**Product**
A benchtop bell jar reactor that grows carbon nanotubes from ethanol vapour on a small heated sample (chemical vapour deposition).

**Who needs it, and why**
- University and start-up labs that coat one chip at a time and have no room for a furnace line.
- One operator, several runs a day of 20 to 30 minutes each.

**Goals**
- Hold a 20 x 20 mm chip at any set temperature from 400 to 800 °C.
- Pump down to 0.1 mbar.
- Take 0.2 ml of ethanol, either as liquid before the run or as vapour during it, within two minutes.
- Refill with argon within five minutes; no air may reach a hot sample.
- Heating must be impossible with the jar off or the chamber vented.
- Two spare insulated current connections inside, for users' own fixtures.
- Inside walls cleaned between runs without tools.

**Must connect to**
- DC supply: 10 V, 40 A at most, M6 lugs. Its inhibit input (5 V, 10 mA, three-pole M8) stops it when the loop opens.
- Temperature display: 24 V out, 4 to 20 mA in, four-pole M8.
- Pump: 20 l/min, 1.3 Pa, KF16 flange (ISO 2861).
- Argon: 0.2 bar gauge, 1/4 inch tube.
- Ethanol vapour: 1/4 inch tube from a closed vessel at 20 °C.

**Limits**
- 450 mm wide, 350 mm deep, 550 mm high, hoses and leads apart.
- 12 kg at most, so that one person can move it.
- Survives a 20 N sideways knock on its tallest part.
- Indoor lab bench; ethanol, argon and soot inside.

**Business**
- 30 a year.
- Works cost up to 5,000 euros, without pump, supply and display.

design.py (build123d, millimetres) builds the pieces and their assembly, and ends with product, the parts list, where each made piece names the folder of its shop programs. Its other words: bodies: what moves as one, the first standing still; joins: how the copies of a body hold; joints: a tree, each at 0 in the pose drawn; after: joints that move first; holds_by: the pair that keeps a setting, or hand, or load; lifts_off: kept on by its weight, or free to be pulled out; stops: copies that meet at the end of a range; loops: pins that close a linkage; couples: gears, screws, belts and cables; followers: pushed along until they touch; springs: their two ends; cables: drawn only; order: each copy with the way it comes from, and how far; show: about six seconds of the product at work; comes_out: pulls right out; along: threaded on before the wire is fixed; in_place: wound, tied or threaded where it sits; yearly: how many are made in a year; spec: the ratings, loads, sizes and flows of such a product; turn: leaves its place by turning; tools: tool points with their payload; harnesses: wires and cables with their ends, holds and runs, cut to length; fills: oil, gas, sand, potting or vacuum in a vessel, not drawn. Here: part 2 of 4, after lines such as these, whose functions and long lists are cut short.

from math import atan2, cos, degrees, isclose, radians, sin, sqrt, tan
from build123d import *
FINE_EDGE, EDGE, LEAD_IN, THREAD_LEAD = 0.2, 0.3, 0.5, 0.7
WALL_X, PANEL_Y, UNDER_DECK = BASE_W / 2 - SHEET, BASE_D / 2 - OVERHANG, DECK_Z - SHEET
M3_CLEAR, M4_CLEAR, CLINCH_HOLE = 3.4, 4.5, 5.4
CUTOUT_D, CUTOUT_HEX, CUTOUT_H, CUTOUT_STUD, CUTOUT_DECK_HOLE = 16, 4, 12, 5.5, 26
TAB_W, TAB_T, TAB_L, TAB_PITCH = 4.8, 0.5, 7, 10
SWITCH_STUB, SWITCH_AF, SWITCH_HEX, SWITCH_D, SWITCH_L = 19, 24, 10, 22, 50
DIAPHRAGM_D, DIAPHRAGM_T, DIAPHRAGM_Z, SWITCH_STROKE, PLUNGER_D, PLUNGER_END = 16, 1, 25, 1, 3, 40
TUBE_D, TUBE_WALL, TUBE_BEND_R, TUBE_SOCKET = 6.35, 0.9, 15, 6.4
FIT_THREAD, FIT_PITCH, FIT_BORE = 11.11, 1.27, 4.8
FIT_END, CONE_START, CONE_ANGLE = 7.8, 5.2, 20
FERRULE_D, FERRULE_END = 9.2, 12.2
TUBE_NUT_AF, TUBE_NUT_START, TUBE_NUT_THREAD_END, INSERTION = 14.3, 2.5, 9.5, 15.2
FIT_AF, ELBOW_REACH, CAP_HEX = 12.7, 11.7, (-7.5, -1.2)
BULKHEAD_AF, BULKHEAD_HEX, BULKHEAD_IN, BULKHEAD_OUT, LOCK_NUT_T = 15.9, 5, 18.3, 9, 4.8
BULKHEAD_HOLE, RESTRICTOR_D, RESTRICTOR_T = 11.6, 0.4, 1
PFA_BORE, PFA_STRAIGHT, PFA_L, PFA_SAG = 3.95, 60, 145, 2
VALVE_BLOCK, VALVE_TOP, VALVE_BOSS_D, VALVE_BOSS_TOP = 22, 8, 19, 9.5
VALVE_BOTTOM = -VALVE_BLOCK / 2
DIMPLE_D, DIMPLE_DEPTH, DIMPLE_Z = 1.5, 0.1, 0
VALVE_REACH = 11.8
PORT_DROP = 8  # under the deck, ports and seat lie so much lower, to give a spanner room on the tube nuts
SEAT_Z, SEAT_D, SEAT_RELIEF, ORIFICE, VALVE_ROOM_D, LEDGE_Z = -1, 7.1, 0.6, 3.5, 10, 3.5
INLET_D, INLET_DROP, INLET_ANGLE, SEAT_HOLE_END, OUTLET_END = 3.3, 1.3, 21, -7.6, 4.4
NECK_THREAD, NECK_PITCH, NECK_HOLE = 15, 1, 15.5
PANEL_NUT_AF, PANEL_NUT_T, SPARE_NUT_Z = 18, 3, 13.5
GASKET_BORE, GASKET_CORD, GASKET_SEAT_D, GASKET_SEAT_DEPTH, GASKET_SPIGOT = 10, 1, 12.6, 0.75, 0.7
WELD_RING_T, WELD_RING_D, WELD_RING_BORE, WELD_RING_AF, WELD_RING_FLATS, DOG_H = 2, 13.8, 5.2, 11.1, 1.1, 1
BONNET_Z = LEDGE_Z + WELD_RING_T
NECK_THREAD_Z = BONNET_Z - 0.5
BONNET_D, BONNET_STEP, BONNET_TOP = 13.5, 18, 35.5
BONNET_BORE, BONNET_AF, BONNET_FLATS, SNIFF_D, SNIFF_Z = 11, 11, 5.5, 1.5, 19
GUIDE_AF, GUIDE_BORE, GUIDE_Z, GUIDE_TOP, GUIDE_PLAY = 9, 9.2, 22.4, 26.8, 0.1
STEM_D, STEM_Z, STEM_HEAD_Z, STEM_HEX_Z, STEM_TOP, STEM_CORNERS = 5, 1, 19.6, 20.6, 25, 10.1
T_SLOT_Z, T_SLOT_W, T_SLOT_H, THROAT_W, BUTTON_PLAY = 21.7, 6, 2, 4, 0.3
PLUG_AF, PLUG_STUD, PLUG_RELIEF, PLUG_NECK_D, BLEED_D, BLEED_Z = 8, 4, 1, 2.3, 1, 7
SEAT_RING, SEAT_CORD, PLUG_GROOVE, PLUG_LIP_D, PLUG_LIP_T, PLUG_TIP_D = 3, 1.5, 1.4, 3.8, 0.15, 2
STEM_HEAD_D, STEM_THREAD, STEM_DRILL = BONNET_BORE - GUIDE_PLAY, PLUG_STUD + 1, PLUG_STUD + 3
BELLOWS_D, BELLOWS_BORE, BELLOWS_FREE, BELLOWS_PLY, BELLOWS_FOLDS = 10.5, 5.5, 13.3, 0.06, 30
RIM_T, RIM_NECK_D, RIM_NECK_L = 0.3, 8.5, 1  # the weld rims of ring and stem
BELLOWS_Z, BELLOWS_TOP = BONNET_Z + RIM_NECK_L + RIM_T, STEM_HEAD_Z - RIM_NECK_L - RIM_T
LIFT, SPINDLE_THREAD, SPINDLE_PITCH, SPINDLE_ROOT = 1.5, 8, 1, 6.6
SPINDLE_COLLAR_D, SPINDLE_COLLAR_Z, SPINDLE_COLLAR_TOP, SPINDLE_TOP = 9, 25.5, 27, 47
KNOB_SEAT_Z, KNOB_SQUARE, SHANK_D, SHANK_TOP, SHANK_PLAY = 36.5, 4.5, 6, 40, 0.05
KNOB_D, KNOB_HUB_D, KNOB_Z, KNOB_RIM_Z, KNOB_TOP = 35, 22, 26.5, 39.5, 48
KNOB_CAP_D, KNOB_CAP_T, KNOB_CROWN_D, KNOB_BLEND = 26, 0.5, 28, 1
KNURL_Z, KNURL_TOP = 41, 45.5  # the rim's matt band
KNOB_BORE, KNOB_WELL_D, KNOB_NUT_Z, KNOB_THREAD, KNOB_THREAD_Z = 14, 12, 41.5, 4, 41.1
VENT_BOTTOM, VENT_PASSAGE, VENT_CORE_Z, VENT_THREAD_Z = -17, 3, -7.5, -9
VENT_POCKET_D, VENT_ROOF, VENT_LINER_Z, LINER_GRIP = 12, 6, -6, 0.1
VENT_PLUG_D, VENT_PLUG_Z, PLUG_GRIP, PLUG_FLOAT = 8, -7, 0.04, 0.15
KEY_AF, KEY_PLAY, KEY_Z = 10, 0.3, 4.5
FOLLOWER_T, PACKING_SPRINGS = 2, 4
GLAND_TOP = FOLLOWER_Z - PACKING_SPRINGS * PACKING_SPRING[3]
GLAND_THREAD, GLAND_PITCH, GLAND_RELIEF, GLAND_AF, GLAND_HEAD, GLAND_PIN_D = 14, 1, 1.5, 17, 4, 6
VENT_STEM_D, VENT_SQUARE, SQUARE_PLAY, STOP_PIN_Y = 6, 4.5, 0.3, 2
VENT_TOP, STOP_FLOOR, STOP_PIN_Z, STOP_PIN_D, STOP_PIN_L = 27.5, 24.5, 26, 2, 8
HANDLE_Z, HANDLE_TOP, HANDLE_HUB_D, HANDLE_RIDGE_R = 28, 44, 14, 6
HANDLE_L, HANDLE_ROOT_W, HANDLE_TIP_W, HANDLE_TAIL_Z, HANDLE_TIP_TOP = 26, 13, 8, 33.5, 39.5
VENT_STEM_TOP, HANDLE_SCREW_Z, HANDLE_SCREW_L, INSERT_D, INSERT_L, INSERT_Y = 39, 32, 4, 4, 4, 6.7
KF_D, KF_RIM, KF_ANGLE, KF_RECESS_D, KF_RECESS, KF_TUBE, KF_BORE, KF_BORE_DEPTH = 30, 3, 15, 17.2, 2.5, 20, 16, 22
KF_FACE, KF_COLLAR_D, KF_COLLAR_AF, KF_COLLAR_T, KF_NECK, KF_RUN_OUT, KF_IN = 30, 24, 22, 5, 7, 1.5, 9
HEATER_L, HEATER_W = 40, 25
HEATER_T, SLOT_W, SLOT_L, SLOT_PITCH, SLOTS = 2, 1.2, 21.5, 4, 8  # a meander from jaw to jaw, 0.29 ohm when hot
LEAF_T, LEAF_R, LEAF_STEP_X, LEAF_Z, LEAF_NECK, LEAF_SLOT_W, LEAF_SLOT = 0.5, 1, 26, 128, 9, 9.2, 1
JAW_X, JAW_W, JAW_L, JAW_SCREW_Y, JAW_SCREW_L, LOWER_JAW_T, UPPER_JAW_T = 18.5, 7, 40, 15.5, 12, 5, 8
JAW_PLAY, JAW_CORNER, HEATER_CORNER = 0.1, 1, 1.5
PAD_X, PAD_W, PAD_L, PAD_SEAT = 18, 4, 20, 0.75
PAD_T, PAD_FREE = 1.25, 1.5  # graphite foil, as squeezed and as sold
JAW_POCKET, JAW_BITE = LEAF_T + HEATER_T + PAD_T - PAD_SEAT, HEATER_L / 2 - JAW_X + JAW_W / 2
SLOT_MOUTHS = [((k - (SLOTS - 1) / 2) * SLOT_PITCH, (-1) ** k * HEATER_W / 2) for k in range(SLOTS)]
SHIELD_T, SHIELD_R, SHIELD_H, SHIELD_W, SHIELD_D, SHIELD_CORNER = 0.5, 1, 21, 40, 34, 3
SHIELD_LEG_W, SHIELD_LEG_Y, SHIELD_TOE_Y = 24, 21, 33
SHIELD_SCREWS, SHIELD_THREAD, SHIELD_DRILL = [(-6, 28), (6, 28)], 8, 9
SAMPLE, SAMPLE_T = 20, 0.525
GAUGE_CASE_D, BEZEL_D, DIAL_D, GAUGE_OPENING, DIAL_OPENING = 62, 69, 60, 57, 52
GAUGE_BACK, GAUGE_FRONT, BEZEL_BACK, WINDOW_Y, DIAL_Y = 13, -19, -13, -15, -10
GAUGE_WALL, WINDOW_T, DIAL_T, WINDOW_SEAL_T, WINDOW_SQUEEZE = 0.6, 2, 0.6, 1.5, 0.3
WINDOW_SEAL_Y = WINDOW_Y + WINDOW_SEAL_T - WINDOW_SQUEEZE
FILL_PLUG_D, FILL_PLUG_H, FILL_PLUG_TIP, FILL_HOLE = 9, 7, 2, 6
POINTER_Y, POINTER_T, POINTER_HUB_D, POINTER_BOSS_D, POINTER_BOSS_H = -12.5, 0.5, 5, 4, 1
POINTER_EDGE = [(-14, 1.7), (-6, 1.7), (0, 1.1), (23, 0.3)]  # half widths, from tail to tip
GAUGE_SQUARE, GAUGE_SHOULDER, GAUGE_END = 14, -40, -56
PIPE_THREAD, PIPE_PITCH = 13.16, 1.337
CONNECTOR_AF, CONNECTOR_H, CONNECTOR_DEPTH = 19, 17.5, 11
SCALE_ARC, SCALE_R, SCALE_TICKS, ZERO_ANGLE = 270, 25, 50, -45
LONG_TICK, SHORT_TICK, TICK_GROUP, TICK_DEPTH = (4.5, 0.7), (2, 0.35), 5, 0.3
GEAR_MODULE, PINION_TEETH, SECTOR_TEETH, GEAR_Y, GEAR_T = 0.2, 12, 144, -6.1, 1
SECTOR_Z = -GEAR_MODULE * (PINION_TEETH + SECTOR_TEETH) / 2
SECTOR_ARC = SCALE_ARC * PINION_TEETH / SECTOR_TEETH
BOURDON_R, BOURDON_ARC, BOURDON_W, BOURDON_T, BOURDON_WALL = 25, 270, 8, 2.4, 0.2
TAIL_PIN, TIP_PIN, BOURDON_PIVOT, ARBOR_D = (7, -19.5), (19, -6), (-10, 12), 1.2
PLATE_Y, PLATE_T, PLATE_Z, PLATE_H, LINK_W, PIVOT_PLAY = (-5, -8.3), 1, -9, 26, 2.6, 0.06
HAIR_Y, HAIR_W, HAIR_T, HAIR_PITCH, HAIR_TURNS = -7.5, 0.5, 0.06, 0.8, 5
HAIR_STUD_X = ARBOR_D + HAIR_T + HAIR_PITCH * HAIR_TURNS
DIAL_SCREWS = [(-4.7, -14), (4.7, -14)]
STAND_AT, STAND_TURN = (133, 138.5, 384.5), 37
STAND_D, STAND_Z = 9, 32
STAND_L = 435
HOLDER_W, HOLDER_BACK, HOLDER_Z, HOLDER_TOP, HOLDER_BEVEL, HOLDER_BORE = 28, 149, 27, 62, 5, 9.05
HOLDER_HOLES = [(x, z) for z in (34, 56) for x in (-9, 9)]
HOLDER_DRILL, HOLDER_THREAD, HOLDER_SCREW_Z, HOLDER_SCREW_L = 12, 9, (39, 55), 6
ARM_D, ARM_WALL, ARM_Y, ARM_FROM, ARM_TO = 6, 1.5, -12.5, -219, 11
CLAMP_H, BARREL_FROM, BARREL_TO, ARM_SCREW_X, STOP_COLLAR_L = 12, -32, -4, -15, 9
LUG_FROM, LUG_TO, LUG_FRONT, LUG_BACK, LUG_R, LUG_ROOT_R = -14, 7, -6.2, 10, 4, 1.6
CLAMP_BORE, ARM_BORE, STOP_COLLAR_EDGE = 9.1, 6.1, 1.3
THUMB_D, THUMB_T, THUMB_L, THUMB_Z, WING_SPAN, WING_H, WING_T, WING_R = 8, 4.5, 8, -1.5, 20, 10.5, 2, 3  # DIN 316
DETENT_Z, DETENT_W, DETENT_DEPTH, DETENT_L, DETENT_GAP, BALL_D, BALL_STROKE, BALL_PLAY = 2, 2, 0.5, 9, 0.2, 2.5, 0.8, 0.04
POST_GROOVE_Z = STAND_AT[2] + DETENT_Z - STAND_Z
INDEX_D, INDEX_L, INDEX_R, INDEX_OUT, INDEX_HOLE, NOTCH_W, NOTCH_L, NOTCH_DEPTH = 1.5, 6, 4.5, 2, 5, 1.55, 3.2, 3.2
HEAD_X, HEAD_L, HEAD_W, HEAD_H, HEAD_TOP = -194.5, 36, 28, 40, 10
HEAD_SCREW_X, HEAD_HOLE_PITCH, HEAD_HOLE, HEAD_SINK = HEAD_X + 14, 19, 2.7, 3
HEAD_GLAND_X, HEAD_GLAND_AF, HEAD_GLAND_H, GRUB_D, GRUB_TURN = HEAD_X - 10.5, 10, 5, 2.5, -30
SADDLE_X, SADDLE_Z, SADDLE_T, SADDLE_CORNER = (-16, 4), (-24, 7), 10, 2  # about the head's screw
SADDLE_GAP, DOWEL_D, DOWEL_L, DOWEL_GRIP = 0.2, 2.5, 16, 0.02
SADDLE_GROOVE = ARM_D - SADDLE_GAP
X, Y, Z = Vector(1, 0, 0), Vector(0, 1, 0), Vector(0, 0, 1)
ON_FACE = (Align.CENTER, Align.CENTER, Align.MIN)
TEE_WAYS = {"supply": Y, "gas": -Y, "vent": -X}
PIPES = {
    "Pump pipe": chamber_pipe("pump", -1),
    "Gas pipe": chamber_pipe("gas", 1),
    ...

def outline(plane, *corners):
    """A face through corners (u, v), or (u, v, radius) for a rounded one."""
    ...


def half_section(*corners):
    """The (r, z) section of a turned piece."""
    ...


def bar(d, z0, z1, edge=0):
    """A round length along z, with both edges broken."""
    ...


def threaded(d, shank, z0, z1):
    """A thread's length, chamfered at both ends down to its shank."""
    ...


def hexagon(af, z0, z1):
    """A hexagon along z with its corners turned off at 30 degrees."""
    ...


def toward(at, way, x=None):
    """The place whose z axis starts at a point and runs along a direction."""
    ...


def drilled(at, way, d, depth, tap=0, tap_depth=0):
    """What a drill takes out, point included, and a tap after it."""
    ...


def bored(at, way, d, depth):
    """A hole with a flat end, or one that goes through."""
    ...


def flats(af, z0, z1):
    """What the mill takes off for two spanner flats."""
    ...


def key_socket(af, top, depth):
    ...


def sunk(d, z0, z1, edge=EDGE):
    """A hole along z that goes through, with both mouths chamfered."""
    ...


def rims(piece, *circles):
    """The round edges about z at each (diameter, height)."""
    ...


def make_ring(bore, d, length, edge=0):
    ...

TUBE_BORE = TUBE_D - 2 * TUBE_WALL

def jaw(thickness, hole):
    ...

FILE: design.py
def make_upper_jaw():
    """Its ends are screwed home on the lower jaw, so that the seat's depth, not the torque, squeezes the pad: by a sixth, for about
    400 N on plate and leaf. Jaws and screws are molybdenum, which grows as the graphite does and doesn't creep at 800 C.
    The leaf's neck leaves by the notch."""
    with BuildPart() as p:
        add(jaw(UPPER_JAW_T, M3_CLEAR))
        with BuildSketch():
            with Locations((-JAW_X, 0)):
                RectangleRounded(HEATER_L + 2 * JAW_PLAY, HEATER_W + 2 * JAW_PLAY, HEATER_CORNER + JAW_PLAY)
        extrude(amount=JAW_POCKET, mode=Mode.SUBTRACT)
        with BuildSketch(Plane.XY.offset(JAW_POCKET)):
            with Locations((PAD_X - JAW_X, 0)):
                SlotCenterToCenter(PAD_L, PAD_W, rotation=90)
        extrude(amount=PAD_SEAT, mode=Mode.SUBTRACT)
        Box(JAW_W, LEAF_SLOT_W, LEAF_SLOT, align=ON_FACE, mode=Mode.SUBTRACT)
    return p.part


def make_jaw_pad():
    # The clamp's spring, which heat doesn't relax; drawn as squeezed
    with BuildPart() as p:
        Box(PAD_W, PAD_L, PAD_T, align=ON_FACE)
    return p.part


def make_heater_plate():
    with BuildPart() as p:
        with BuildSketch():
            RectangleRounded(HEATER_L, HEATER_W, HEATER_CORNER)
            with Locations(*SLOT_MOUTHS):
                SlotOverall(2 * SLOT_L, SLOT_W, rotation=90, mode=Mode.SUBTRACT)
        extrude(amount=HEATER_T)
    return p.part


def make_heat_shield():
    # A bright table under the heater that keeps its glow off the floor and the seals
    back, top = SHIELD_LEG_Y + SHIELD_T, SHIELD_H + SHIELD_T
    with BuildPart() as p:
        extrude(outline(Plane.YZ, (SHIELD_TOE_Y, 0), (SHIELD_TOE_Y, SHIELD_T), (back, SHIELD_T, SHIELD_R), (back, top, SHIELD_R + SHIELD_T),
                        (0, top), (0, SHIELD_H), (SHIELD_LEG_Y, SHIELD_H, SHIELD_R), (SHIELD_LEG_Y, 0, SHIELD_R + SHIELD_T)),
                SHIELD_LEG_W / 2, both=True)
        with BuildSketch(Plane.XY.offset(SHIELD_H)):
            RectangleRounded(SHIELD_W, SHIELD_D, SHIELD_CORNER)
        extrude(amount=SHIELD_T)
        with Locations(*SHIELD_SCREWS):
            Hole(M3_CLEAR / 2)
    return p.part


def make_sample():
    with BuildPart() as p:
        Box(SAMPLE, SAMPLE, SAMPLE_T, align=ON_FACE)
    return p.part


def make_thermal_cutout():
    # Screwed into the floor, to which the rods lose their heat: it opens before their seals pass 140 C
    with BuildPart() as p:
        add(hexagon(CUTOUT_D, -CUTOUT_HEX, 0))
        add(bar(CUTOUT_D - 1, -CUTOUT_H, -1, LEAD_IN))
        add(bar(4, -1, CUTOUT_STUD, LEAD_IN))
        with BuildSketch(Plane.XY.offset(-CUTOUT_H)):
            with GridLocations(TAB_PITCH, 0, 2, 1):
                Rectangle(TAB_T, TAB_W)
        extrude(amount=-TAB_L)
    return p.part


def make_vacuum_switch():
    # The jar's interlock: it closes above ethanol's vapour pressure, and opens above what a shut-in run reaches
    with BuildPart() as p:
        add(bar(TUBE_D, 0, SWITCH_L))
        add(hexagon(SWITCH_AF, SWITCH_STUB, SWITCH_STUB + SWITCH_HEX))
        add(bar(SWITCH_D, SWITCH_STUB, SWITCH_L, 1))
        add([bar(TUBE_BORE, 0, DIAPHRAGM_Z), bar(DIAPHRAGM_D, DIAPHRAGM_Z - SWITCH_STROKE, DIAPHRAGM_Z + DIAPHRAGM_T),
             bar(PLUNGER_D, DIAPHRAGM_Z, PLUNGER_END)], mode=Mode.SUBTRACT)
        with BuildSketch(Plane.XY.offset(SWITCH_L)):
            with GridLocations(TAB_PITCH, 0, 2, 1):
                Rectangle(TAB_T, TAB_W)
        extrude(amount=TAB_L)
    return p.part


def make_diaphragm():
    # The vacuum draws it toward the stub, and its plunger works the switch's contact
    with BuildPart() as p:
        add(bar(DIAPHRAGM_D - GUIDE_PLAY, DIAPHRAGM_Z, DIAPHRAGM_Z + DIAPHRAGM_T))
        add(bar(PLUNGER_D - GUIDE_PLAY, DIAPHRAGM_Z, PLUNGER_END))
    return p.part


# Tube fittings and pipes

def fitting_end(at, way, root):
    """The threaded end of a fitting round a tube's end; root: where it leaves the body."""
    r = FIT_THREAD / 2
    with BuildPart() as p:
        revolve(half_section((0, root), (r - 0.85, root), (r - 0.85, root + 2), (r, root + 2.85), (r, FIT_END - 0.8),
                             (r - 0.8, FIT_END), (0, FIT_END)), Axis.Z)
    return toward(at, way) * p.part


def fitting_socket(at, way):
    """The tube's socket and the ferrule's cone."""
    r = TUBE_SOCKET / 2
    with BuildPart() as p:
        revolve(half_section((0, 0), (r, 0), (r, CONE_START), (r + (FIT_END - CONE_START) * tan(radians(CONE_ANGLE)), FIT_END),
                             (0, FIT_END)), Axis.Z)
    return toward(at, way) * p.part


def make_tube_nut():
    with BuildPart() as p:
        add(hexagon(TUBE_NUT_AF, TUBE_NUT_START, INSERTION - 2))
        add(bar(TUBE_NUT_AF - 1.8, INSERTION - 4, INSERTION, 0.8))
        for d, end in ((FIT_THREAD, TUBE_NUT_THREAD_END), (FERRULE_D + 0.4, FERRULE_END), (TUBE_D + 0.15, INSERTION)):
            add(bar(d, TUBE_NUT_START, end), mode=Mode.SUBTRACT)
    return p.part


def make_ferrule_set():
    # Front and back ferrule as one
    def on_cone(r):
        return r, CONE_START + (r - TUBE_SOCKET / 2) / tan(radians(CONE_ANGLE))

    nose = on_cone(TUBE_SOCKET / 2 + 0.15)
    with BuildPart() as p:
        revolve(half_section((TUBE_D / 2, nose[1]), nose, on_cone(FERRULE_D / 2), (FERRULE_D / 2, FERRULE_END),
                             (TUBE_D / 2, FERRULE_END)), Axis.Z)
    return p.part


def make_elbow():
    with BuildPart() as p:
        Box(FIT_AF, FIT_AF, FIT_AF)
        fillet(p.edges().filter_by(Axis.Y).sort_by_distance((-FIT_AF, 0, -FIT_AF))[0], 5)
        for way in (X, Z):
            add(bored((0, 0, 0), way, FIT_THREAD - 1, ELBOW_REACH - 2))
            add(fitting_end(way * ELBOW_REACH, way, -2))
        for way in (X, Z):
            add(fitting_socket(way * ELBOW_REACH, way), mode=Mode.SUBTRACT)
        add(bored(X * ELBOW_REACH, -X, FIT_BORE, ELBOW_REACH + 3), mode=Mode.SUBTRACT)
        add(bored(Z * ELBOW_REACH, -Z, TUBE_BORE, ELBOW_REACH), mode=Mode.SUBTRACT)
    return p.part


def make_tee():
    with BuildPart() as p:
        Box(FIT_AF, FIT_AF, FIT_AF)
        for way in TEE_WAYS.values():
            add(bored((0, 0, 0), way, FIT_THREAD - 1, ELBOW_REACH - 2))
            add(fitting_end(way * ELBOW_REACH, way, -2))
            add(fitting_socket(way * ELBOW_REACH, way), mode=Mode.SUBTRACT)
        add(bored(Y * ELBOW_REACH, -Y, FIT_BORE, 2 * ELBOW_REACH), mode=Mode.SUBTRACT)
        add(bored(-X * ELBOW_REACH, X, TUBE_BORE, ELBOW_REACH), mode=Mode.SUBTRACT)
    return p.part


def make_bulkhead_union():
    """The hexagon bears on the panel at z = 0; the long end goes through it.
    Its orifice passes 1.3 l/min: the pump keeps up with the argon, and the vent fills the chamber with it in two minutes."""
    with BuildPart() as p:
        add(hexagon(BULKHEAD_AF, 0, BULKHEAD_HEX))
        add(fitting_end(-Z * BULKHEAD_IN, -Z, -BULKHEAD_IN))
        add(fitting_end(Z * BULKHEAD_OUT, Z, BULKHEAD_HEX - BULKHEAD_OUT))
        add(bar(FIT_THREAD, -3, 0))
        add([fitting_socket(-Z * BULKHEAD_IN, -Z), fitting_socket(Z * BULKHEAD_OUT, Z)], mode=Mode.SUBTRACT)
        add([bar(FIT_BORE, -BULKHEAD_IN, 0), bar(RESTRICTOR_D, 0, RESTRICTOR_T), bar(FIT_BORE, RESTRICTOR_T, BULKHEAD_OUT)], mode=Mode.SUBTRACT)
    return p.part


def make_gauge_connector():
    """A bulkhead fitting with an Rc1/4 socket to ISO 7."""
    with BuildPart() as p:
        add(hexagon(CONNECTOR_AF, 0, CONNECTOR_H))
        add(fitting_end(-Z * BULKHEAD_IN, -Z, -BULKHEAD_IN))
        add(bar(FIT_THREAD, -3, 0))
        add([fitting_socket(-Z * BULKHEAD_IN, -Z), bar(PIPE_THREAD, CONNECTOR_H - CONNECTOR_DEPTH, CONNECTOR_H)], mode=Mode.SUBTRACT)
        add(bar(FIT_BORE, -BULKHEAD_IN, CONNECTOR_H), mode=Mode.SUBTRACT)
    return p.part


def make_port_cap():
    with BuildPart() as p:
        add(hexagon(FIT_AF, *CAP_HEX))
        add(fitting_end((0, 0, 0), Z, CAP_HEX[1]))
        add(fitting_socket((0, 0, 0), Z), mode=Mode.SUBTRACT)
    return p.part


def make_pump_port():
    # KF16 flange outside, 1/4 inch tube fitting inside
    back = KF_FACE - KF_RIM - (KF_D - KF_TUBE) / 2 * tan(radians(KF_ANGLE))
    with BuildPart() as p:
        revolve(half_section((0, 0), (KF_TUBE / 2, 0), (KF_TUBE / 2, back), (KF_D / 2, KF_FACE - KF_RIM), (KF_D / 2, KF_FACE),
                             (0, KF_FACE)), Axis.Z)
        add(bar(NECK_THREAD, -KF_NECK, KF_COLLAR_T, THREAD_LEAD))
        add(bar(KF_COLLAR_D, 0, KF_COLLAR_T, EDGE))
        add(fitting_end(-Z * KF_IN, -Z, KF_NECK - KF_IN))
        add(flats(KF_COLLAR_AF, 0, KF_COLLAR_T), mode=Mode.SUBTRACT)
        add(bar(KF_RECESS_D, KF_FACE - KF_RECESS, KF_FACE), mode=Mode.SUBTRACT)
        chamfer(rims(p, (KF_D, KF_FACE), (KF_RECESS_D, KF_FACE)), FINE_EDGE)
        add(drilled(Z * KF_FACE, -Z, KF_BORE, KF_BORE_DEPTH), mode=Mode.SUBTRACT)
        add(bar(FIT_BORE, -KF_IN, KF_FACE), mode=Mode.SUBTRACT)
        add(fitting_socket(-Z * KF_IN, -Z), mode=Mode.SUBTRACT)
    return p.part


def tube_along(path, bore=TUBE_BORE):
    with BuildPart() as p:
        with BuildSketch(Plane(origin=path @ 0, z_dir=path % 0)):
            Circle(TUBE_D / 2)
            Circle(bore / 2, mode=Mode.SUBTRACT)
        sweep(path=path)
    return p.part


def pipe(name):
    """A bent tube with its first end at the origin."""
    corners = [c - PIPES[name][0] for c in PIPES[name]]
    with BuildLine() as centre:
        FilletPolyline(*corners, radius=TUBE_BEND_R)
    return tube_along(centre.wire())


def make_pump_pipe():
    return pipe("Pump pipe")


def make_gas_pipe():
    return pipe("Gas pipe")


def make_foreline_pipe():
    return pipe("Foreline pipe")


def make_gas_inlet_pipe():
    return pipe("Gas inlet pipe")


def make_supply_pipe():
    start, end = PIPES["Supply pipe"]
    return make_ring(TUBE_BORE, TUBE_D, (end - start).length)


def make_gauge_pipe():
    return pipe("Gauge pipe")


def make_vent_pipe():
    return pipe("Vent pipe")


def make_vent_inlet_pipe():
    return pipe("Vent inlet pipe")


def make_vapour_tube():
    with BuildLine(Plane.XZ) as centre:
        Line((0, 0), (-PFA_STRAIGHT, 0))
        TangentArc((-PFA_STRAIGHT, 0), (-PFA_L, -PFA_SAG), tangent=(-1, 0))
    return tube_along(Wire(centre.line.edges()), PFA_BORE)


# Valves

INLET_WAY = X.rotate(Axis.Y, INLET_ANGLE)
INLET_AT, INLET_L = Vector(-VALVE_REACH, 0, -INLET_DROP) - INLET_WAY, VALVE_REACH / INLET_WAY.X + 1


def valve_blank(bottom, rise):
    """A block with a tube fitting at each end and a boss on top; rise: how much taller it is than the side valve's."""
    with BuildPart() as p:
        with Locations((0, 0, bottom)):
            Box(VALVE_BLOCK, VALVE_BLOCK, VALVE_TOP + rise - bottom, align=ON_FACE)
        add(bar(VALVE_BOSS_D, VALVE_TOP + rise, VALVE_BOSS_TOP + rise))
        for way in (X, -X):
            add(fitting_end(way * VALVE_REACH, way, VALVE_BLOCK / 2 - VALVE_REACH))
            add(fitting_socket(way * VALVE_REACH, way), mode=Mode.SUBTRACT)
    return p.part


def valve_body(rise):
    """The port at -x slants down under the seat, a 90 degree cone; the port at +x opens above it.
    A counterbore at the cone's mouth gives the squeezed ring room to bulge."""
    top = VALVE_BOSS_TOP + rise
    with BuildPart() as p:
        add(valve_blank(VALVE_BOTTOM, rise))
        chamfer(rims(p, (VALVE_BOSS_D, top)), LEAD_IN)
        for d, z in ((NECK_THREAD, NECK_THREAD_Z + rise), (NECK_THREAD - NECK_PITCH, LEDGE_Z + rise),
                     (GASKET_SEAT_D, LEDGE_Z + rise - GASKET_SEAT_DEPTH), (VALVE_ROOM_D, SEAT_Z)):
            add(bar(d, z, top), mode=Mode.SUBTRACT)
        add(drilled((0, 0, SEAT_Z), -Z, ORIFICE, SEAT_Z - SEAT_HOLE_END), mode=Mode.SUBTRACT)
        revolve(half_section((0, SEAT_Z - SEAT_D / 2), (SEAT_D / 2, SEAT_Z), (0, SEAT_Z)), Axis.Z, mode=Mode.SUBTRACT)
        add(bar(SEAT_D, SEAT_Z - SEAT_RELIEF, SEAT_Z), mode=Mode.SUBTRACT)
        add(drilled(INLET_AT, INLET_WAY, INLET_D, INLET_L), mode=Mode.SUBTRACT)
        add(bored(X * VALVE_REACH, -X, ORIFICE, VALVE_REACH - OUTLET_END), mode=Mode.SUBTRACT)
    return p.part


def make_valve_body():
    return valve_body(PORT_DROP)


def make_side_valve_body():
    with BuildPart() as p:
        add(valve_body(0))
        add(drilled((0, VALVE_BLOCK / 2, DIMPLE_Z), -Y, DIMPLE_D, DIMPLE_DEPTH), mode=Mode.SUBTRACT)
    return p.part


def make_weld_ring():
    """Its thin rim is as wide as the bellows: the two are pressed face to face, and the beam fuses their edges from outside,
    in a jig that lines its flats up with the stem's. It lands on the body's ledge with the gasket squeezed by a quarter;
    its spigot holds the gasket against the vacuum."""
    top = WELD_RING_T + RIM_NECK_L + RIM_T
    with BuildPart() as p:
        add([bar(GASKET_BORE, -GASKET_SPIGOT, 0), bar(WELD_RING_D, 0, WELD_RING_T), bar(RIM_NECK_D, 0, top), bar(BELLOWS_D, top - RIM_T, top)])
        Hole(WELD_RING_BORE / 2)
        chamfer(rims(p, (WELD_RING_BORE, -GASKET_SPIGOT), (GASKET_BORE, -GASKET_SPIGOT)), FINE_EDGE)
        chamfer(rims(p, (WELD_RING_D, 0)), FINE_EDGE / 2)
        add(flats(WELD_RING_AF, WELD_RING_T - WELD_RING_FLATS, top), mode=Mode.SUBTRACT)
    return p.part


def make_bellows():
    return make_ring(BELLOWS_BORE, BELLOWS_D, BELLOWS_TOP - BELLOWS_Z)


def stem_blank():
    """Shank, weld rim, head and the round for the hexagon."""
    with BuildPart() as p:
        add([bar(STEM_D, STEM_Z, STEM_HEX_Z, FINE_EDGE), bar(BELLOWS_D, BELLOWS_TOP, BELLOWS_TOP + RIM_T),
             bar(RIM_NECK_D, BELLOWS_TOP, STEM_HEX_Z), bar(STEM_HEAD_D, STEM_HEAD_Z, STEM_HEX_Z, FINE_EDGE),
             bar(STEM_CORNERS, STEM_HEX_Z, STEM_TOP)])
        chamfer(rims(p, (STEM_CORNERS, STEM_TOP)), EDGE)
        add(drilled((0, 0, STEM_Z), Z, 2.5, STEM_DRILL, 3, STEM_THREAD), mode=Mode.SUBTRACT)
    return p.part


def make_valve_stem():
    """The spindle's button hooks into its T-slot, and pulls it as well as pushes; the hexagon keeps the bellows from twisting.
    A bleed hole vents the plug's thread."""
    with BuildPart() as p:
        add(stem_blank())
        with BuildSketch(Plane.XY.offset(STEM_HEX_Z)):
            Circle(STEM_CORNERS)
            RegularPolygon((GUIDE_AF - GUIDE_PLAY) / 2, 6, major_radius=False, mode=Mode.SUBTRACT)
        extrude(amount=STEM_TOP - STEM_HEX_Z, mode=Mode.SUBTRACT)
        with BuildSketch(Plane.YZ):
            with Locations((0, T_SLOT_Z)):
                Rectangle(T_SLOT_W, T_SLOT_H, align=(Align.CENTER, Align.MIN))
                Rectangle(THROAT_W, STEM_TOP, align=(Align.CENTER, Align.MIN))
        extrude(amount=STEM_CORNERS, both=True, mode=Mode.SUBTRACT)
        add(bored((0, 0, BLEED_Z), Y, BLEED_D, STEM_D), mode=Mode.SUBTRACT)
    return p.part


def valve_plug(rise):
    """Its ring shuts on the seat's cone, squeezed by a fifth when the shoulder lands on the body and takes the hand's force."""
    lip, tip, top = PLUG_LIP_D / 2, PLUG_TIP_D / 2, STEM_Z + rise
    nose = SEAT_Z - PLUG_GROOVE - PLUG_LIP_T
    with BuildPart() as p:
        with BuildSketch(Plane.XY.offset(SEAT_Z)):
            RegularPolygon(PLUG_AF / 2, 6, major_radius=False)
        extrude(amount=STEM_Z - SEAT_Z)
        add([bar(SEAT_RING, nose, SEAT_Z), bar(STEM_D, SEAT_Z, top), bar(PLUG_NECK_D, top, top + PLUG_RELIEF),
             threaded(3, PLUG_NECK_D, top + PLUG_RELIEF, top + PLUG_STUD)])
        revolve(half_section((0, nose - lip + tip), (tip, nose - lip + tip), (lip, nose), (lip, nose + PLUG_LIP_T), (0, nose + PLUG_LIP_T)),
                Axis.Z)
    return p.part


def make_valve_plug():
    return valve_plug(PORT_DROP)


def make_side_valve_plug():
    return valve_plug(0)


def bonnet_blank():
    """Nose, thread and neck, bored for bellows, stem and spindle."""
    nose = BONNET_Z - DOG_H
    with BuildPart() as p:
        add([bar(BONNET_D, nose, BONNET_TOP), threaded(NECK_THREAD, BONNET_D, BONNET_Z, BONNET_STEP)])
        chamfer(rims(p, (BONNET_D, BONNET_TOP)), EDGE)
        for d, top in ((BONNET_BORE, GUIDE_Z), (GUIDE_BORE, SPINDLE_COLLAR_TOP + LIFT), (SPINDLE_THREAD, BONNET_TOP)):
            add(bar(d, nose, top), mode=Mode.SUBTRACT)
    return p.part


def make_valve_bonnet():
    """Guides the stem's head and hexagon, and stops the spindle's collar. Two dogs take the weld ring's flats, so that both ends
    of the bellows turn with it as it is screwed in. At 6 N m it clamps the ring on the body, metal to metal, and takes 5 N m to undo.
    The hole at the back vents the room round the bellows, and takes the helium probe."""
    with BuildPart() as p:
        add(bonnet_blank())
        with Locations((0, 0, BONNET_Z - DOG_H)):
            Box(NECK_THREAD, WELD_RING_AF + GUIDE_PLAY, DOG_H, align=ON_FACE, mode=Mode.SUBTRACT)
        add(key_socket(GUIDE_AF, GUIDE_TOP, GUIDE_TOP - GUIDE_Z), mode=Mode.SUBTRACT)
        add(flats(BONNET_AF, BONNET_TOP - BONNET_FLATS, BONNET_TOP), mode=Mode.SUBTRACT)
        add(bored((0, 0, SNIFF_Z), Y, SNIFF_D, BONNET_D), mode=Mode.SUBTRACT)
    return p.part


def make_valve_spindle():
    """Button, collar and thread, then a shoulder and a square for the knob."""
    with BuildPart() as p:
        with BuildSketch(Plane.XY.offset(KNOB_SEAT_Z)):
            Circle(SHANK_D / 2)
            Rectangle(KNOB_SQUARE - SHANK_PLAY, KNOB_SQUARE - SHANK_PLAY, mode=Mode.INTERSECT)
        extrude(amount=SHANK_TOP - KNOB_SEAT_Z)
        add(bar(KNOB_THREAD, KNOB_SEAT_Z, SPINDLE_TOP, LEAD_IN))
        add(threaded(SPINDLE_THREAD, SPINDLE_ROOT, SPINDLE_COLLAR_TOP + 2 * SPINDLE_PITCH, KNOB_SEAT_Z))
        add(bar(SPINDLE_ROOT, SPINDLE_COLLAR_TOP, KNOB_SEAT_Z))
        add(bar(SPINDLE_COLLAR_D, SPINDLE_COLLAR_Z, SPINDLE_COLLAR_TOP, FINE_EDGE))
        add(bar(THROAT_W - BUTTON_PLAY, T_SLOT_Z, SPINDLE_COLLAR_Z))
        add(bar(T_SLOT_W - BUTTON_PLAY, T_SLOT_Z, T_SLOT_Z + T_SLOT_H - GUIDE_PLAY, FINE_EDGE))
    return p.part


def make_valve_knob():
    """Its rim is knurled between two bevels. The nut under the cap clamps it on the spindle's shoulder, clear of the bonnet."""
    hub, rim = KNOB_HUB_D / 2, KNOB_D / 2
    with BuildPart() as p:
        revolve(half_section((0, KNOB_Z), (hub, KNOB_Z, KNOB_BLEND), (hub, KNOB_RIM_Z, KNOB_BLEND), (rim, KNOB_RIM_Z), (rim, KNURL_TOP),
                             (KNOB_CROWN_D / 2, KNOB_TOP), (0, KNOB_TOP)), Axis.Z)
        chamfer(rims(p, (KNOB_D, KNOB_RIM_Z)), KNURL_Z - KNOB_RIM_Z)
        add(bar(KNOB_BORE, KNOB_Z, KNOB_SEAT_Z), mode=Mode.SUBTRACT)
        chamfer(rims(p, (KNOB_BORE, KNOB_Z)), EDGE)
        add(bar(KNOB_CAP_D + 0.3, KNOB_TOP - KNOB_CAP_T, KNOB_TOP), mode=Mode.SUBTRACT)
        add(bar(KNOB_WELL_D, KNOB_NUT_Z, KNOB_TOP), mode=Mode.SUBTRACT)
        with BuildSketch(Plane.XY.offset(KNOB_SEAT_Z)):
            Rectangle(KNOB_SQUARE, KNOB_SQUARE)
        extrude(amount=KNOB_NUT_Z - KNOB_SEAT_Z, mode=Mode.SUBTRACT)
    return p.part


def make_knob_cap():
    return bar(KNOB_CAP_D, 0, KNOB_CAP_T)


def make_panel_nut():
    return make_nut(NECK_THREAD, PANEL_NUT_AF, PANEL_NUT_T)


def vent_pocket():
    """It opens downward through the gland's thread, and two flats under its roof key the liner."""
    with BuildPart() as p:
        for d, top in ((GLAND_THREAD, VENT_THREAD_Z), (GLAND_THREAD - GLAND_PITCH, VENT_CORE_Z), (VENT_POCKET_D, VENT_ROOF)):
            add(bar(d, VENT_BOTTOM, top))
        add(flats(KEY_AF + KEY_PLAY, KEY_Z, VENT_ROOF), mode=Mode.SUBTRACT)
    return p.part


def make_vent_body():
    """A quarter of the neck's top is milled away; the two walls stop the plug's pin."""
    with BuildPart() as p:
        add(valve_blank(VENT_BOTTOM, PORT_DROP))
        add([threaded(NECK_THREAD, BONNET_D, VENT_ROOF, STOP_FLOOR), bar(BONNET_D, VENT_ROOF, VENT_TOP, EDGE)])
        add([vent_pocket(), sunk(VENT_STEM_D, 0, VENT_TOP)], mode=Mode.SUBTRACT)
        add(bored(X * VALVE_REACH, -X, VENT_PASSAGE, 2 * VALVE_REACH), mode=Mode.SUBTRACT)
        with Locations((STOP_PIN_D / 2, -STOP_PIN_D / 2, STOP_FLOOR)):
            Box(BONNET_D, BONNET_D, VENT_TOP, align=(Align.MAX, Align.MIN, Align.MIN), mode=Mode.SUBTRACT)
    return p.part

def make_vent_liner():
    """Seat and packing in one, shut in by body, plug and follower. Its flats keep its passage in line with the ports."""
    with BuildPart() as p:
        add(bar(VENT_POCKET_D + LINER_GRIP, VENT_LINER_Z, VENT_ROOF, EDGE))
        add(sunk(VENT_PLUG_D - PLUG_GRIP, VENT_LINER_Z, VENT_ROOF), mode=Mode.SUBTRACT)
        add(flats(KEY_AF, KEY_Z, VENT_ROOF), mode=Mode.SUBTRACT)
        add(bored(X * VENT_POCKET_D, -X, VENT_PASSAGE, 2 * VENT_POCKET_D), mode=Mode.SUBTRACT)
    return p.part


def make_vent_follower():
    """The disc springs press it on the liner with 275 N, or 4.5 MPa, and follow up as the PTFE creeps and wears."""
    return make_ring(VENT_PLUG_D + GUIDE_PLAY, VENT_POCKET_D - SHANK_PLAY, FOLLOWER_T, FINE_EDGE / 2)


def make_vent_plug():
    """The square on its stem takes the handle's torque."""
    with BuildPart() as p:
        add(bar(VENT_PLUG_D, VENT_PLUG_Z, VENT_ROOF - PLUG_FLOAT, EDGE))
        add(bar(VENT_STEM_D - SHANK_PLAY, 0, VENT_STEM_TOP, EDGE))
        add(bored(Y * VENT_PLUG_D, -Y, VENT_PASSAGE, 2 * VENT_PLUG_D), mode=Mode.SUBTRACT)
        add(bored((0, VENT_STEM_D, STOP_PIN_Z), -Y, STOP_PIN_D, 2 * VENT_STEM_D), mode=Mode.SUBTRACT)
        with BuildSketch(Plane.XY.offset(HANDLE_Z)):
            Circle(VENT_STEM_D)
            Rectangle(VENT_SQUARE, VENT_SQUARE, mode=Mode.SUBTRACT)
        extrude(amount=VENT_STEM_TOP - HANDLE_Z, mode=Mode.SUBTRACT)
    return p.part


def make_vent_gland():
    """Screwed home on the body's underside, it sets the disc springs; its pin centres them and carries the plug."""
    root = GLAND_THREAD - 2 * THREAD_LEAD
    with BuildPart() as p:
        add(hexagon(GLAND_AF, VENT_BOTTOM - GLAND_HEAD, VENT_BOTTOM))
        add([bar(root, VENT_BOTTOM, GLAND_TOP), threaded(GLAND_THREAD, root, VENT_BOTTOM + GLAND_RELIEF, GLAND_TOP)])
        add(bar(GLAND_PIN_D, VENT_BOTTOM, VENT_PLUG_Z - PLUG_FLOAT, EDGE))
    return p.part


def make_vent_handle():
    """A hub with a tail that lies along the flow when the valve is open."""
    r, root, tip = HANDLE_HUB_D / 2, HANDLE_ROOT_W / 2, HANDLE_TIP_W / 2
    with BuildPart() as p:
        add(bar(HANDLE_HUB_D, HANDLE_Z, HANDLE_TOP))
        extrude(outline(Plane.XY.offset(HANDLE_TAIL_Z), (-root, 0), (-tip, -HANDLE_L, tip - 1), (tip, -HANDLE_L, tip - 1), (root, 0)),
                HANDLE_TOP - HANDLE_TAIL_Z, dir=Z)
        extrude(outline(Plane.YZ, (r + 1, HANDLE_Z), (r + 1, HANDLE_TOP), (-2, HANDLE_TOP, 15), (-HANDLE_L - 1, HANDLE_TIP_TOP),
                        (-HANDLE_L - 1, HANDLE_Z)), r + 1, both=True, mode=Mode.INTERSECT)
        extrude(outline(Plane.XZ, (-r - 1, HANDLE_Z), (r + 1, HANDLE_Z), (r + 1, HANDLE_TOP - 6), (0, HANDLE_TOP + 2, HANDLE_RIDGE_R),
                        (-r - 1, HANDLE_TOP - 6)), HANDLE_L + 1, both=True, mode=Mode.INTERSECT)
        with BuildSketch(Plane.XY.offset(HANDLE_Z)):
            Rectangle(VENT_SQUARE + SQUARE_PLAY, VENT_SQUARE + SQUARE_PLAY)
        extrude(amount=VENT_STEM_TOP + SQUARE_PLAY - HANDLE_Z, mode=Mode.SUBTRACT)
        add(bored((0, 0, HANDLE_SCREW_Z), Y, INSERT_D, HANDLE_HUB_D), mode=Mode.SUBTRACT)
    return p.part


# Vacuum gauge, one bought unit that faces -y

def facing(y):
    """A plane square to the gauge's axis; sketches on it grow toward the window."""
    return Plane.XZ.offset(-y)


def polar(r, angle):
    return r * cos(radians(angle)), r * sin(radians(angle))


def teeth(count, angles):
    """Corners of 20 degree involute teeth of a wheel, one tooth at each angle."""
    pitch = GEAR_MODULE * count / 2
    base = pitch * cos(radians(20))

    def roll(r):
        slope = sqrt(max(r / base, 1) ** 2 - 1)
        return degrees(slope - atan2(slope, 1))

    flank = [(r, 86 / count + roll(pitch) - roll(r)) for r in (pitch + k * GEAR_MODULE for k in (-1.25, -0.4, 0, 0.5, 1))]
    return [polar(r, a + side * half) for a in angles for side in (-1, 1) for r, half in flank[::-side]]


def bourdon(wall):
    """The flattened tube's outside, or with a wall the room in it."""
    with BuildPart() as p:
        with BuildSketch(Plane.YZ):
            with Locations((0, -BOURDON_R)):
                SlotOverall(BOURDON_W - 2 * wall, BOURDON_T - 2 * wall)
        revolve(axis=Axis.Y, revolution_arc=BOURDON_ARC)
    return p.part


def make_gauge_case():
    r, bezel, opening, wall = GAUGE_CASE_D / 2, BEZEL_D / 2, GAUGE_OPENING / 2, GAUGE_WALL
    with BuildPart() as p:
        revolve(outline(Plane.XY, (0, GAUGE_BACK), (r, GAUGE_BACK, 2), (r, BEZEL_BACK), (bezel, BEZEL_BACK, 1.5),
                        (bezel, GAUGE_FRONT + 2, 1.5), (opening + 1.5, GAUGE_FRONT), (opening, GAUGE_FRONT),
                        (opening, WINDOW_Y - WINDOW_T), (r - wall, WINDOW_Y - WINDOW_T), (r - wall, GAUGE_BACK - wall, 2 - wall),
                        (0, GAUGE_BACK - wall)), Axis.Y)
        with Locations((0, 0, GAUGE_SHOULDER)):
            Box(GAUGE_SQUARE, GAUGE_SQUARE, -GAUGE_SHOULDER, align=ON_FACE, mode=Mode.SUBTRACT)
        add(bar(FILL_HOLE, 0, r + 1), mode=Mode.SUBTRACT)
    return p.part


def make_gauge_window():
    with BuildPart() as p:
        with BuildSketch(facing(WINDOW_Y)):
            Circle(GAUGE_CASE_D / 2 - GAUGE_WALL)
        extrude(amount=WINDOW_T)
    return p.part


def make_gauge_ring():
    """A bevelled spacer that holds the window off the dial."""
    r, dial = GAUGE_CASE_D / 2 - GAUGE_WALL, DIAL_Y - DIAL_T
    with BuildPart() as p:
        revolve(outline(Plane.XY, (DIAL_OPENING / 2, dial), (r, dial), (r, WINDOW_SEAL_Y), (GAUGE_OPENING / 2, WINDOW_SEAL_Y)), Axis.Y)
    return p.part


def make_gauge_gasket():
    # Seals the case and beds the glass
    with BuildPart() as p:
        with BuildSketch(facing(WINDOW_SEAL_Y)):
            Circle(GAUGE_CASE_D / 2 - GAUGE_WALL)
            Circle(GAUGE_CASE_D / 2 - GAUGE_WALL - WINDOW_SEAL_T, mode=Mode.SUBTRACT)
        extrude(amount=WINDOW_SEAL_T)
    return p.part


def make_gauge_plug():
    r = GAUGE_CASE_D / 2
    with BuildPart() as p:
        add(bar(FILL_HOLE, r - 2, r + 1))
        add(bar(FILL_PLUG_D, r, r + FILL_PLUG_H - FILL_PLUG_TIP, 0.6))
        add(bar(FILL_HOLE, r + 1, r + FILL_PLUG_H, 0.6))
    return p.part


def make_gauge_socket():
    with BuildPart() as p:
        add(bar(PIPE_THREAD, GAUGE_END, GAUGE_SHOULDER + 1, 0.8))
        with Locations((0, 0, GAUGE_SHOULDER)):
            Box(GAUGE_SQUARE, GAUGE_SQUARE, -GAUGE_SHOULDER - BOURDON_R - 3, align=ON_FACE)
            Box(GAUGE_SQUARE, -2 * PLATE_Y[0], -GAUGE_SHOULDER - BOURDON_R + 7, align=ON_FACE)
        add(bar(3, GAUGE_END, 2 - BOURDON_R), mode=Mode.SUBTRACT)
        add(bourdon(0), mode=Mode.SUBTRACT)
    return p.part


def make_bourdon_tube():
    with BuildPart() as p:
        add(bourdon(0))
        add(bourdon(BOURDON_WALL), mode=Mode.SUBTRACT)
    return p.part


def make_bourdon_tip():
    """Shuts the tube's free end and carries the link's pin."""
    with BuildPart() as p:
        with Locations((BOURDON_R, BOURDON_W / 2, 0)):
            Box(BOURDON_T + 0.6, BOURDON_W / 2 - GEAR_Y + GEAR_T, 2, align=(Align.CENTER, Align.MAX, Align.MAX))
        with BuildSketch(facing(GEAR_Y)):
            SlotCenterPoint(((BOURDON_R + TIP_PIN[0]) / 2, (TIP_PIN[1] - 1.5) / 2), TIP_PIN, LINK_W)
        extrude(amount=GEAR_T)
        add(bored((TIP_PIN[0], GEAR_Y, TIP_PIN[1]), -Y, ARBOR_D, 2 * GEAR_T))
    return p.part


def make_gauge_link():
    with BuildPart() as p:
        with BuildSketch(facing(GEAR_Y - GEAR_T - 0.1)):
            SlotCenterPoint(((TAIL_PIN[0] + TIP_PIN[0]) / 2, (TAIL_PIN[1] + TIP_PIN[1]) / 2), TIP_PIN, LINK_W)
            with Locations(TAIL_PIN, TIP_PIN):
                Circle((ARBOR_D + PIVOT_PLAY) / 2, mode=Mode.SUBTRACT)
        extrude(amount=GEAR_T - 0.2)
    return p.part


def make_gauge_sector():
    step = 360 / SECTOR_TEETH
    angles = [90 + (k + 0.5) * step for k in range(-2, round(SECTOR_ARC / step) + 2)]
    with BuildPart() as p:
        with BuildSketch(facing(GEAR_Y)):
            with Locations((0, SECTOR_Z)):
                Polygon((0, -1), *teeth(SECTOR_TEETH, angles), align=None)
                Circle(2)
            SlotCenterPoint((TAIL_PIN[0] / 2, (TAIL_PIN[1] + SECTOR_Z) / 2), TAIL_PIN, LINK_W)
        extrude(amount=GEAR_T)
        add(bored((0, GEAR_Y, SECTOR_Z), -Y, 2 * ARBOR_D, GEAR_Y - PLATE_Y[1] - 0.1))
        add(bored((0, PLATE_Y[0], SECTOR_Z), -Y, ARBOR_D, PLATE_Y[0] - PLATE_Y[1] + PLATE_T))
        add(bored((TAIL_PIN[0], GEAR_Y, TAIL_PIN[1]), -Y, ARBOR_D, 2 * GEAR_T))
    return p.part


def make_gauge_movement():
    """Two plates on the pillars that carry the dial, with a stud for the hairspring."""
    with BuildPart() as p:
        with BuildSketch(*[facing(y) for y in PLATE_Y]):
            with Locations((0, PLATE_Z)):
                RectangleRounded(GAUGE_SQUARE, PLATE_H, 3)
            with Locations((0, 0), (0, SECTOR_Z)):
                Circle((ARBOR_D + PIVOT_PLAY) / 2, mode=Mode.SUBTRACT)
        extrude(amount=PLATE_T)
        add(bored((HAIR_STUD_X, PLATE_Y[0], 0), -Y, ARBOR_D, PLATE_Y[0] - PLATE_Y[1] + PLATE_T))
        for x, z in DIAL_SCREWS:
            add(bored((x, PLATE_Y[0], z), -Y, 2, PLATE_Y[0] - DIAL_Y + DIAL_T))
            add(bored((x, DIAL_Y - DIAL_T, z), -Y, 3.8, 0.8))
            with Locations((x, DIAL_Y - DIAL_T - 0.8, z)):
                Box(4, 0.8, 0.6, mode=Mode.SUBTRACT)
    return p.part


def make_hairspring():
    """A spiral from the pointer's arbor to the stud; it takes the backlash out of the teeth."""
    with BuildPart() as p:
        with BuildSketch(facing(HAIR_Y)):
            with BuildLine():
                inner, outer = ([CenterArc((k % 2 * HAIR_PITCH / 2, 0), ARBOR_D / 2 + side + k * HAIR_PITCH / 2, k % 2 * 180, 180)
                                 for k in range(2 * HAIR_TURNS)] for side in (0, HAIR_T))
                Line(inner[0] @ 0, outer[0] @ 0)
                Line(inner[-1] @ 1, outer[-1] @ 1)
            make_face()
        extrude(amount=HAIR_W)
    return p.part


def make_gauge_dial():
    with BuildPart() as p:
        with BuildSketch(facing(DIAL_Y)):
            Circle(DIAL_D / 2)
            with Locations((0, 0), *DIAL_SCREWS):
                Circle(1, mode=Mode.SUBTRACT)
        extrude(amount=DIAL_T)
        with BuildSketch(facing(DIAL_Y - DIAL_T)):
            for k in range(SCALE_TICKS + 1):
                length, width = SHORT_TICK if k % TICK_GROUP else LONG_TICK
                with PolarLocations(SCALE_R - length / 2, 1, ZERO_ANGLE + k * SCALE_ARC / SCALE_TICKS):
                    Rectangle(length, width)
        extrude(amount=-TICK_DEPTH, mode=Mode.SUBTRACT)
    return p.part


def make_gauge_pointer():
    """The hand and its boss, on the arbor with the pinion."""
    with BuildPart() as p:
        with BuildSketch(facing(POINTER_Y)):
            Polygon(*[(x, -w) for x, w in POINTER_EDGE], *reversed(POINTER_EDGE), align=None, rotation=ZERO_ANGLE)
            Circle(POINTER_HUB_D / 2)
        extrude(amount=POINTER_T)
        with BuildSketch(facing(GEAR_Y)):
            Polygon(*teeth(PINION_TEETH, range(0, 360, 360 // PINION_TEETH)), align=None)
        extrude(amount=GEAR_Y - HAIR_Y - 0.2)
        add(bored((0, PLATE_Y[0], 0), -Y, ARBOR_D, PLATE_Y[0] - POINTER_Y + 1.2))
        add(bored((0, POINTER_Y, 0), -Y, POINTER_BOSS_D, POINTER_BOSS_H))
    return p.part


# Stand and thermometer

HOLDER_FRONT, HOLDER_REAR, BARREL_FRONT = PANEL_Y - STAND_AT[1], HOLDER_BACK - STAND_AT[1], ARM_Y - CLAMP_H / 2
HOLDER_OUTLINE = [(-HOLDER_W / 2, HOLDER_FRONT), (-HOLDER_W / 2, HOLDER_REAR - HOLDER_BEVEL), (HOLDER_BEVEL - HOLDER_W / 2, HOLDER_REAR),
                  (HOLDER_W / 2 - HOLDER_BEVEL, HOLDER_REAR), (HOLDER_W / 2, HOLDER_REAR - HOLDER_BEVEL), (HOLDER_W / 2, HOLDER_FRONT)]
CLAMP_OUTLINE = [(BARREL_FROM, BARREL_FRONT), (BARREL_FROM, LUG_FRONT), (LUG_FROM, LUG_FRONT, LUG_ROOT_R), (LUG_FROM, LUG_BACK, LUG_R),
                 (LUG_TO, LUG_BACK, LUG_R), (LUG_TO, LUG_FRONT, LUG_R), (BARREL_TO, LUG_FRONT, LUG_ROOT_R), (BARREL_TO, BARREL_FRONT)]
SADDLE_OUTLINE = [(SADDLE_X[i], SADDLE_Z[k], SADDLE_CORNER) for i, k in ((0, 0), (0, 1), (1, 1), (1, 0))]


def make_post_holder():
    # Screwed to the rear panel; the post stands on the floor of its bore
    with BuildPart() as p:
        extrude(outline(Plane.XY.offset(HOLDER_Z), *HOLDER_OUTLINE), HOLDER_TOP - HOLDER_Z, dir=Z)
        add(bar(HOLDER_BORE, STAND_Z, HOLDER_TOP), mode=Mode.SUBTRACT)
        chamfer(rims(p, (HOLDER_BORE, HOLDER_TOP)), LEAD_IN)
        add([bored((0, 0, z), Y, 4, HOLDER_REAR) for z in HOLDER_SCREW_Z], mode=Mode.SUBTRACT)
        add([drilled((x, HOLDER_FRONT, z), Y, 3.3, HOLDER_DRILL, 4, HOLDER_THREAD) for x, z in HOLDER_HOLES], mode=Mode.SUBTRACT)
    return p.part


def make_stand_post():
    # The clamp's ball plunger runs in its groove, so that the slack clamp swings without sinking
    r, z, half = STAND_D / 2, POST_GROOVE_Z, DETENT_W / 2
    with BuildPart() as p:
        add(bar(STAND_D, 0, STAND_L, 0.8))
        revolve(half_section((r, z - half), (r, z + half), (r - DETENT_DEPTH, z + half - DETENT_DEPTH),
                             (r - DETENT_DEPTH, z - half + DETENT_DEPTH)), Axis.Z, mode=Mode.SUBTRACT)
    return p.part


def make_cross_clamp():
    """A barrel for the arm, with a lug behind it for the post. The notch in the barrel's end takes the stop collar's pin."""
    with BuildPart() as p:
        extrude(outline(Plane.XY, *CLAMP_OUTLINE), CLAMP_H / 2, both=True)
        with BuildSketch(Plane.YZ):
            with Locations((ARM_Y, 0)):
                Circle(CLAMP_H / 2)
                Rectangle(LUG_BACK - ARM_Y, CLAMP_H, align=(Align.MIN, Align.CENTER))
        extrude(amount=BARREL_FROM, both=True, mode=Mode.INTERSECT)
        add(sunk(CLAMP_BORE, -CLAMP_H / 2, CLAMP_H / 2), mode=Mode.SUBTRACT)
        add(toward((0, ARM_Y, 0), X) * sunk(ARM_BORE, BARREL_FROM, 0), mode=Mode.SUBTRACT)
        add([bored(Z * THUMB_Z, Y, 4, LUG_BACK), bored(Z * DETENT_Z, -X, 4, -LUG_FROM), bored((ARM_SCREW_X, ARM_Y, 0), -Y, 3, CLAMP_H)],
            mode=Mode.SUBTRACT)
        with BuildSketch(Plane.XY.offset(CLAMP_H / 2)):
            with Locations((BARREL_TO, ARM_Y)):
                SlotOverall(2 * NOTCH_L, NOTCH_W)
        extrude(amount=-NOTCH_DEPTH, mode=Mode.SUBTRACT)
    return p.part


def make_stop_collar():
    """Brings the head back over the heater after the arm has been drawn back; its pin keeps the head from rolling."""
    with BuildPart() as p:
        add(bar(CLAMP_H, 0, STOP_COLLAR_L))
        chamfer(rims(p, (CLAMP_H, 0)), LEAD_IN)
        chamfer(rims(p, (CLAMP_H, STOP_COLLAR_L)), STOP_COLLAR_EDGE)
        add(sunk(ARM_BORE, 0, STOP_COLLAR_L), mode=Mode.SUBTRACT)
        add(bored((0, 0, STOP_COLLAR_L / 2), X, 3, CLAMP_H), mode=Mode.SUBTRACT)
        add(drilled(-X * INDEX_R, Z, INDEX_D - DOWEL_GRIP, INDEX_HOLE), mode=Mode.SUBTRACT)
    return p.part


def make_arm():
    with BuildPart() as p:
        add(make_ring(ARM_D - 2 * ARM_WALL, ARM_D, ARM_TO - ARM_FROM, FINE_EDGE))
        add(bored((-ARM_D, 0, HEAD_SCREW_X - ARM_FROM), X, HEAD_HOLE, 2 * ARM_D), mode=Mode.SUBTRACT)
    return p.part


def make_head_saddle():
    # Clamps the arm to the head's back; groove and dowel keep the line of sight square to the arm
    with BuildPart() as p:
        extrude(outline(Plane.XY, *SADDLE_OUTLINE), SADDLE_T, dir=-Z)
        with BuildSketch():
            Rectangle(HEAD_L, ARM_BORE)
        extrude(amount=-SADDLE_GROOVE, mode=Mode.SUBTRACT)
        Hole(2.5 / 2)
        with Locations((0, -HEAD_HOLE_PITCH)):
            Hole((DOWEL_D - DOWEL_GRIP) / 2)
    return p.part


def cable_gland():
    """A hexagon with a grub screw sunk in its front flat."""
    with BuildPart() as p:
        add(hexagon(HEAD_GLAND_AF, -1, HEAD_GLAND_H))
        flat = toward((0, -HEAD_GLAND_AF / 2, HEAD_GLAND_H / 2), -Y)
        add([flat * bar(GRUB_D, -EDGE, 0), flat * key_socket(GRUB_D / 2, 0, GRUB_D / 2)], mode=Mode.SUBTRACT)
    return p.part
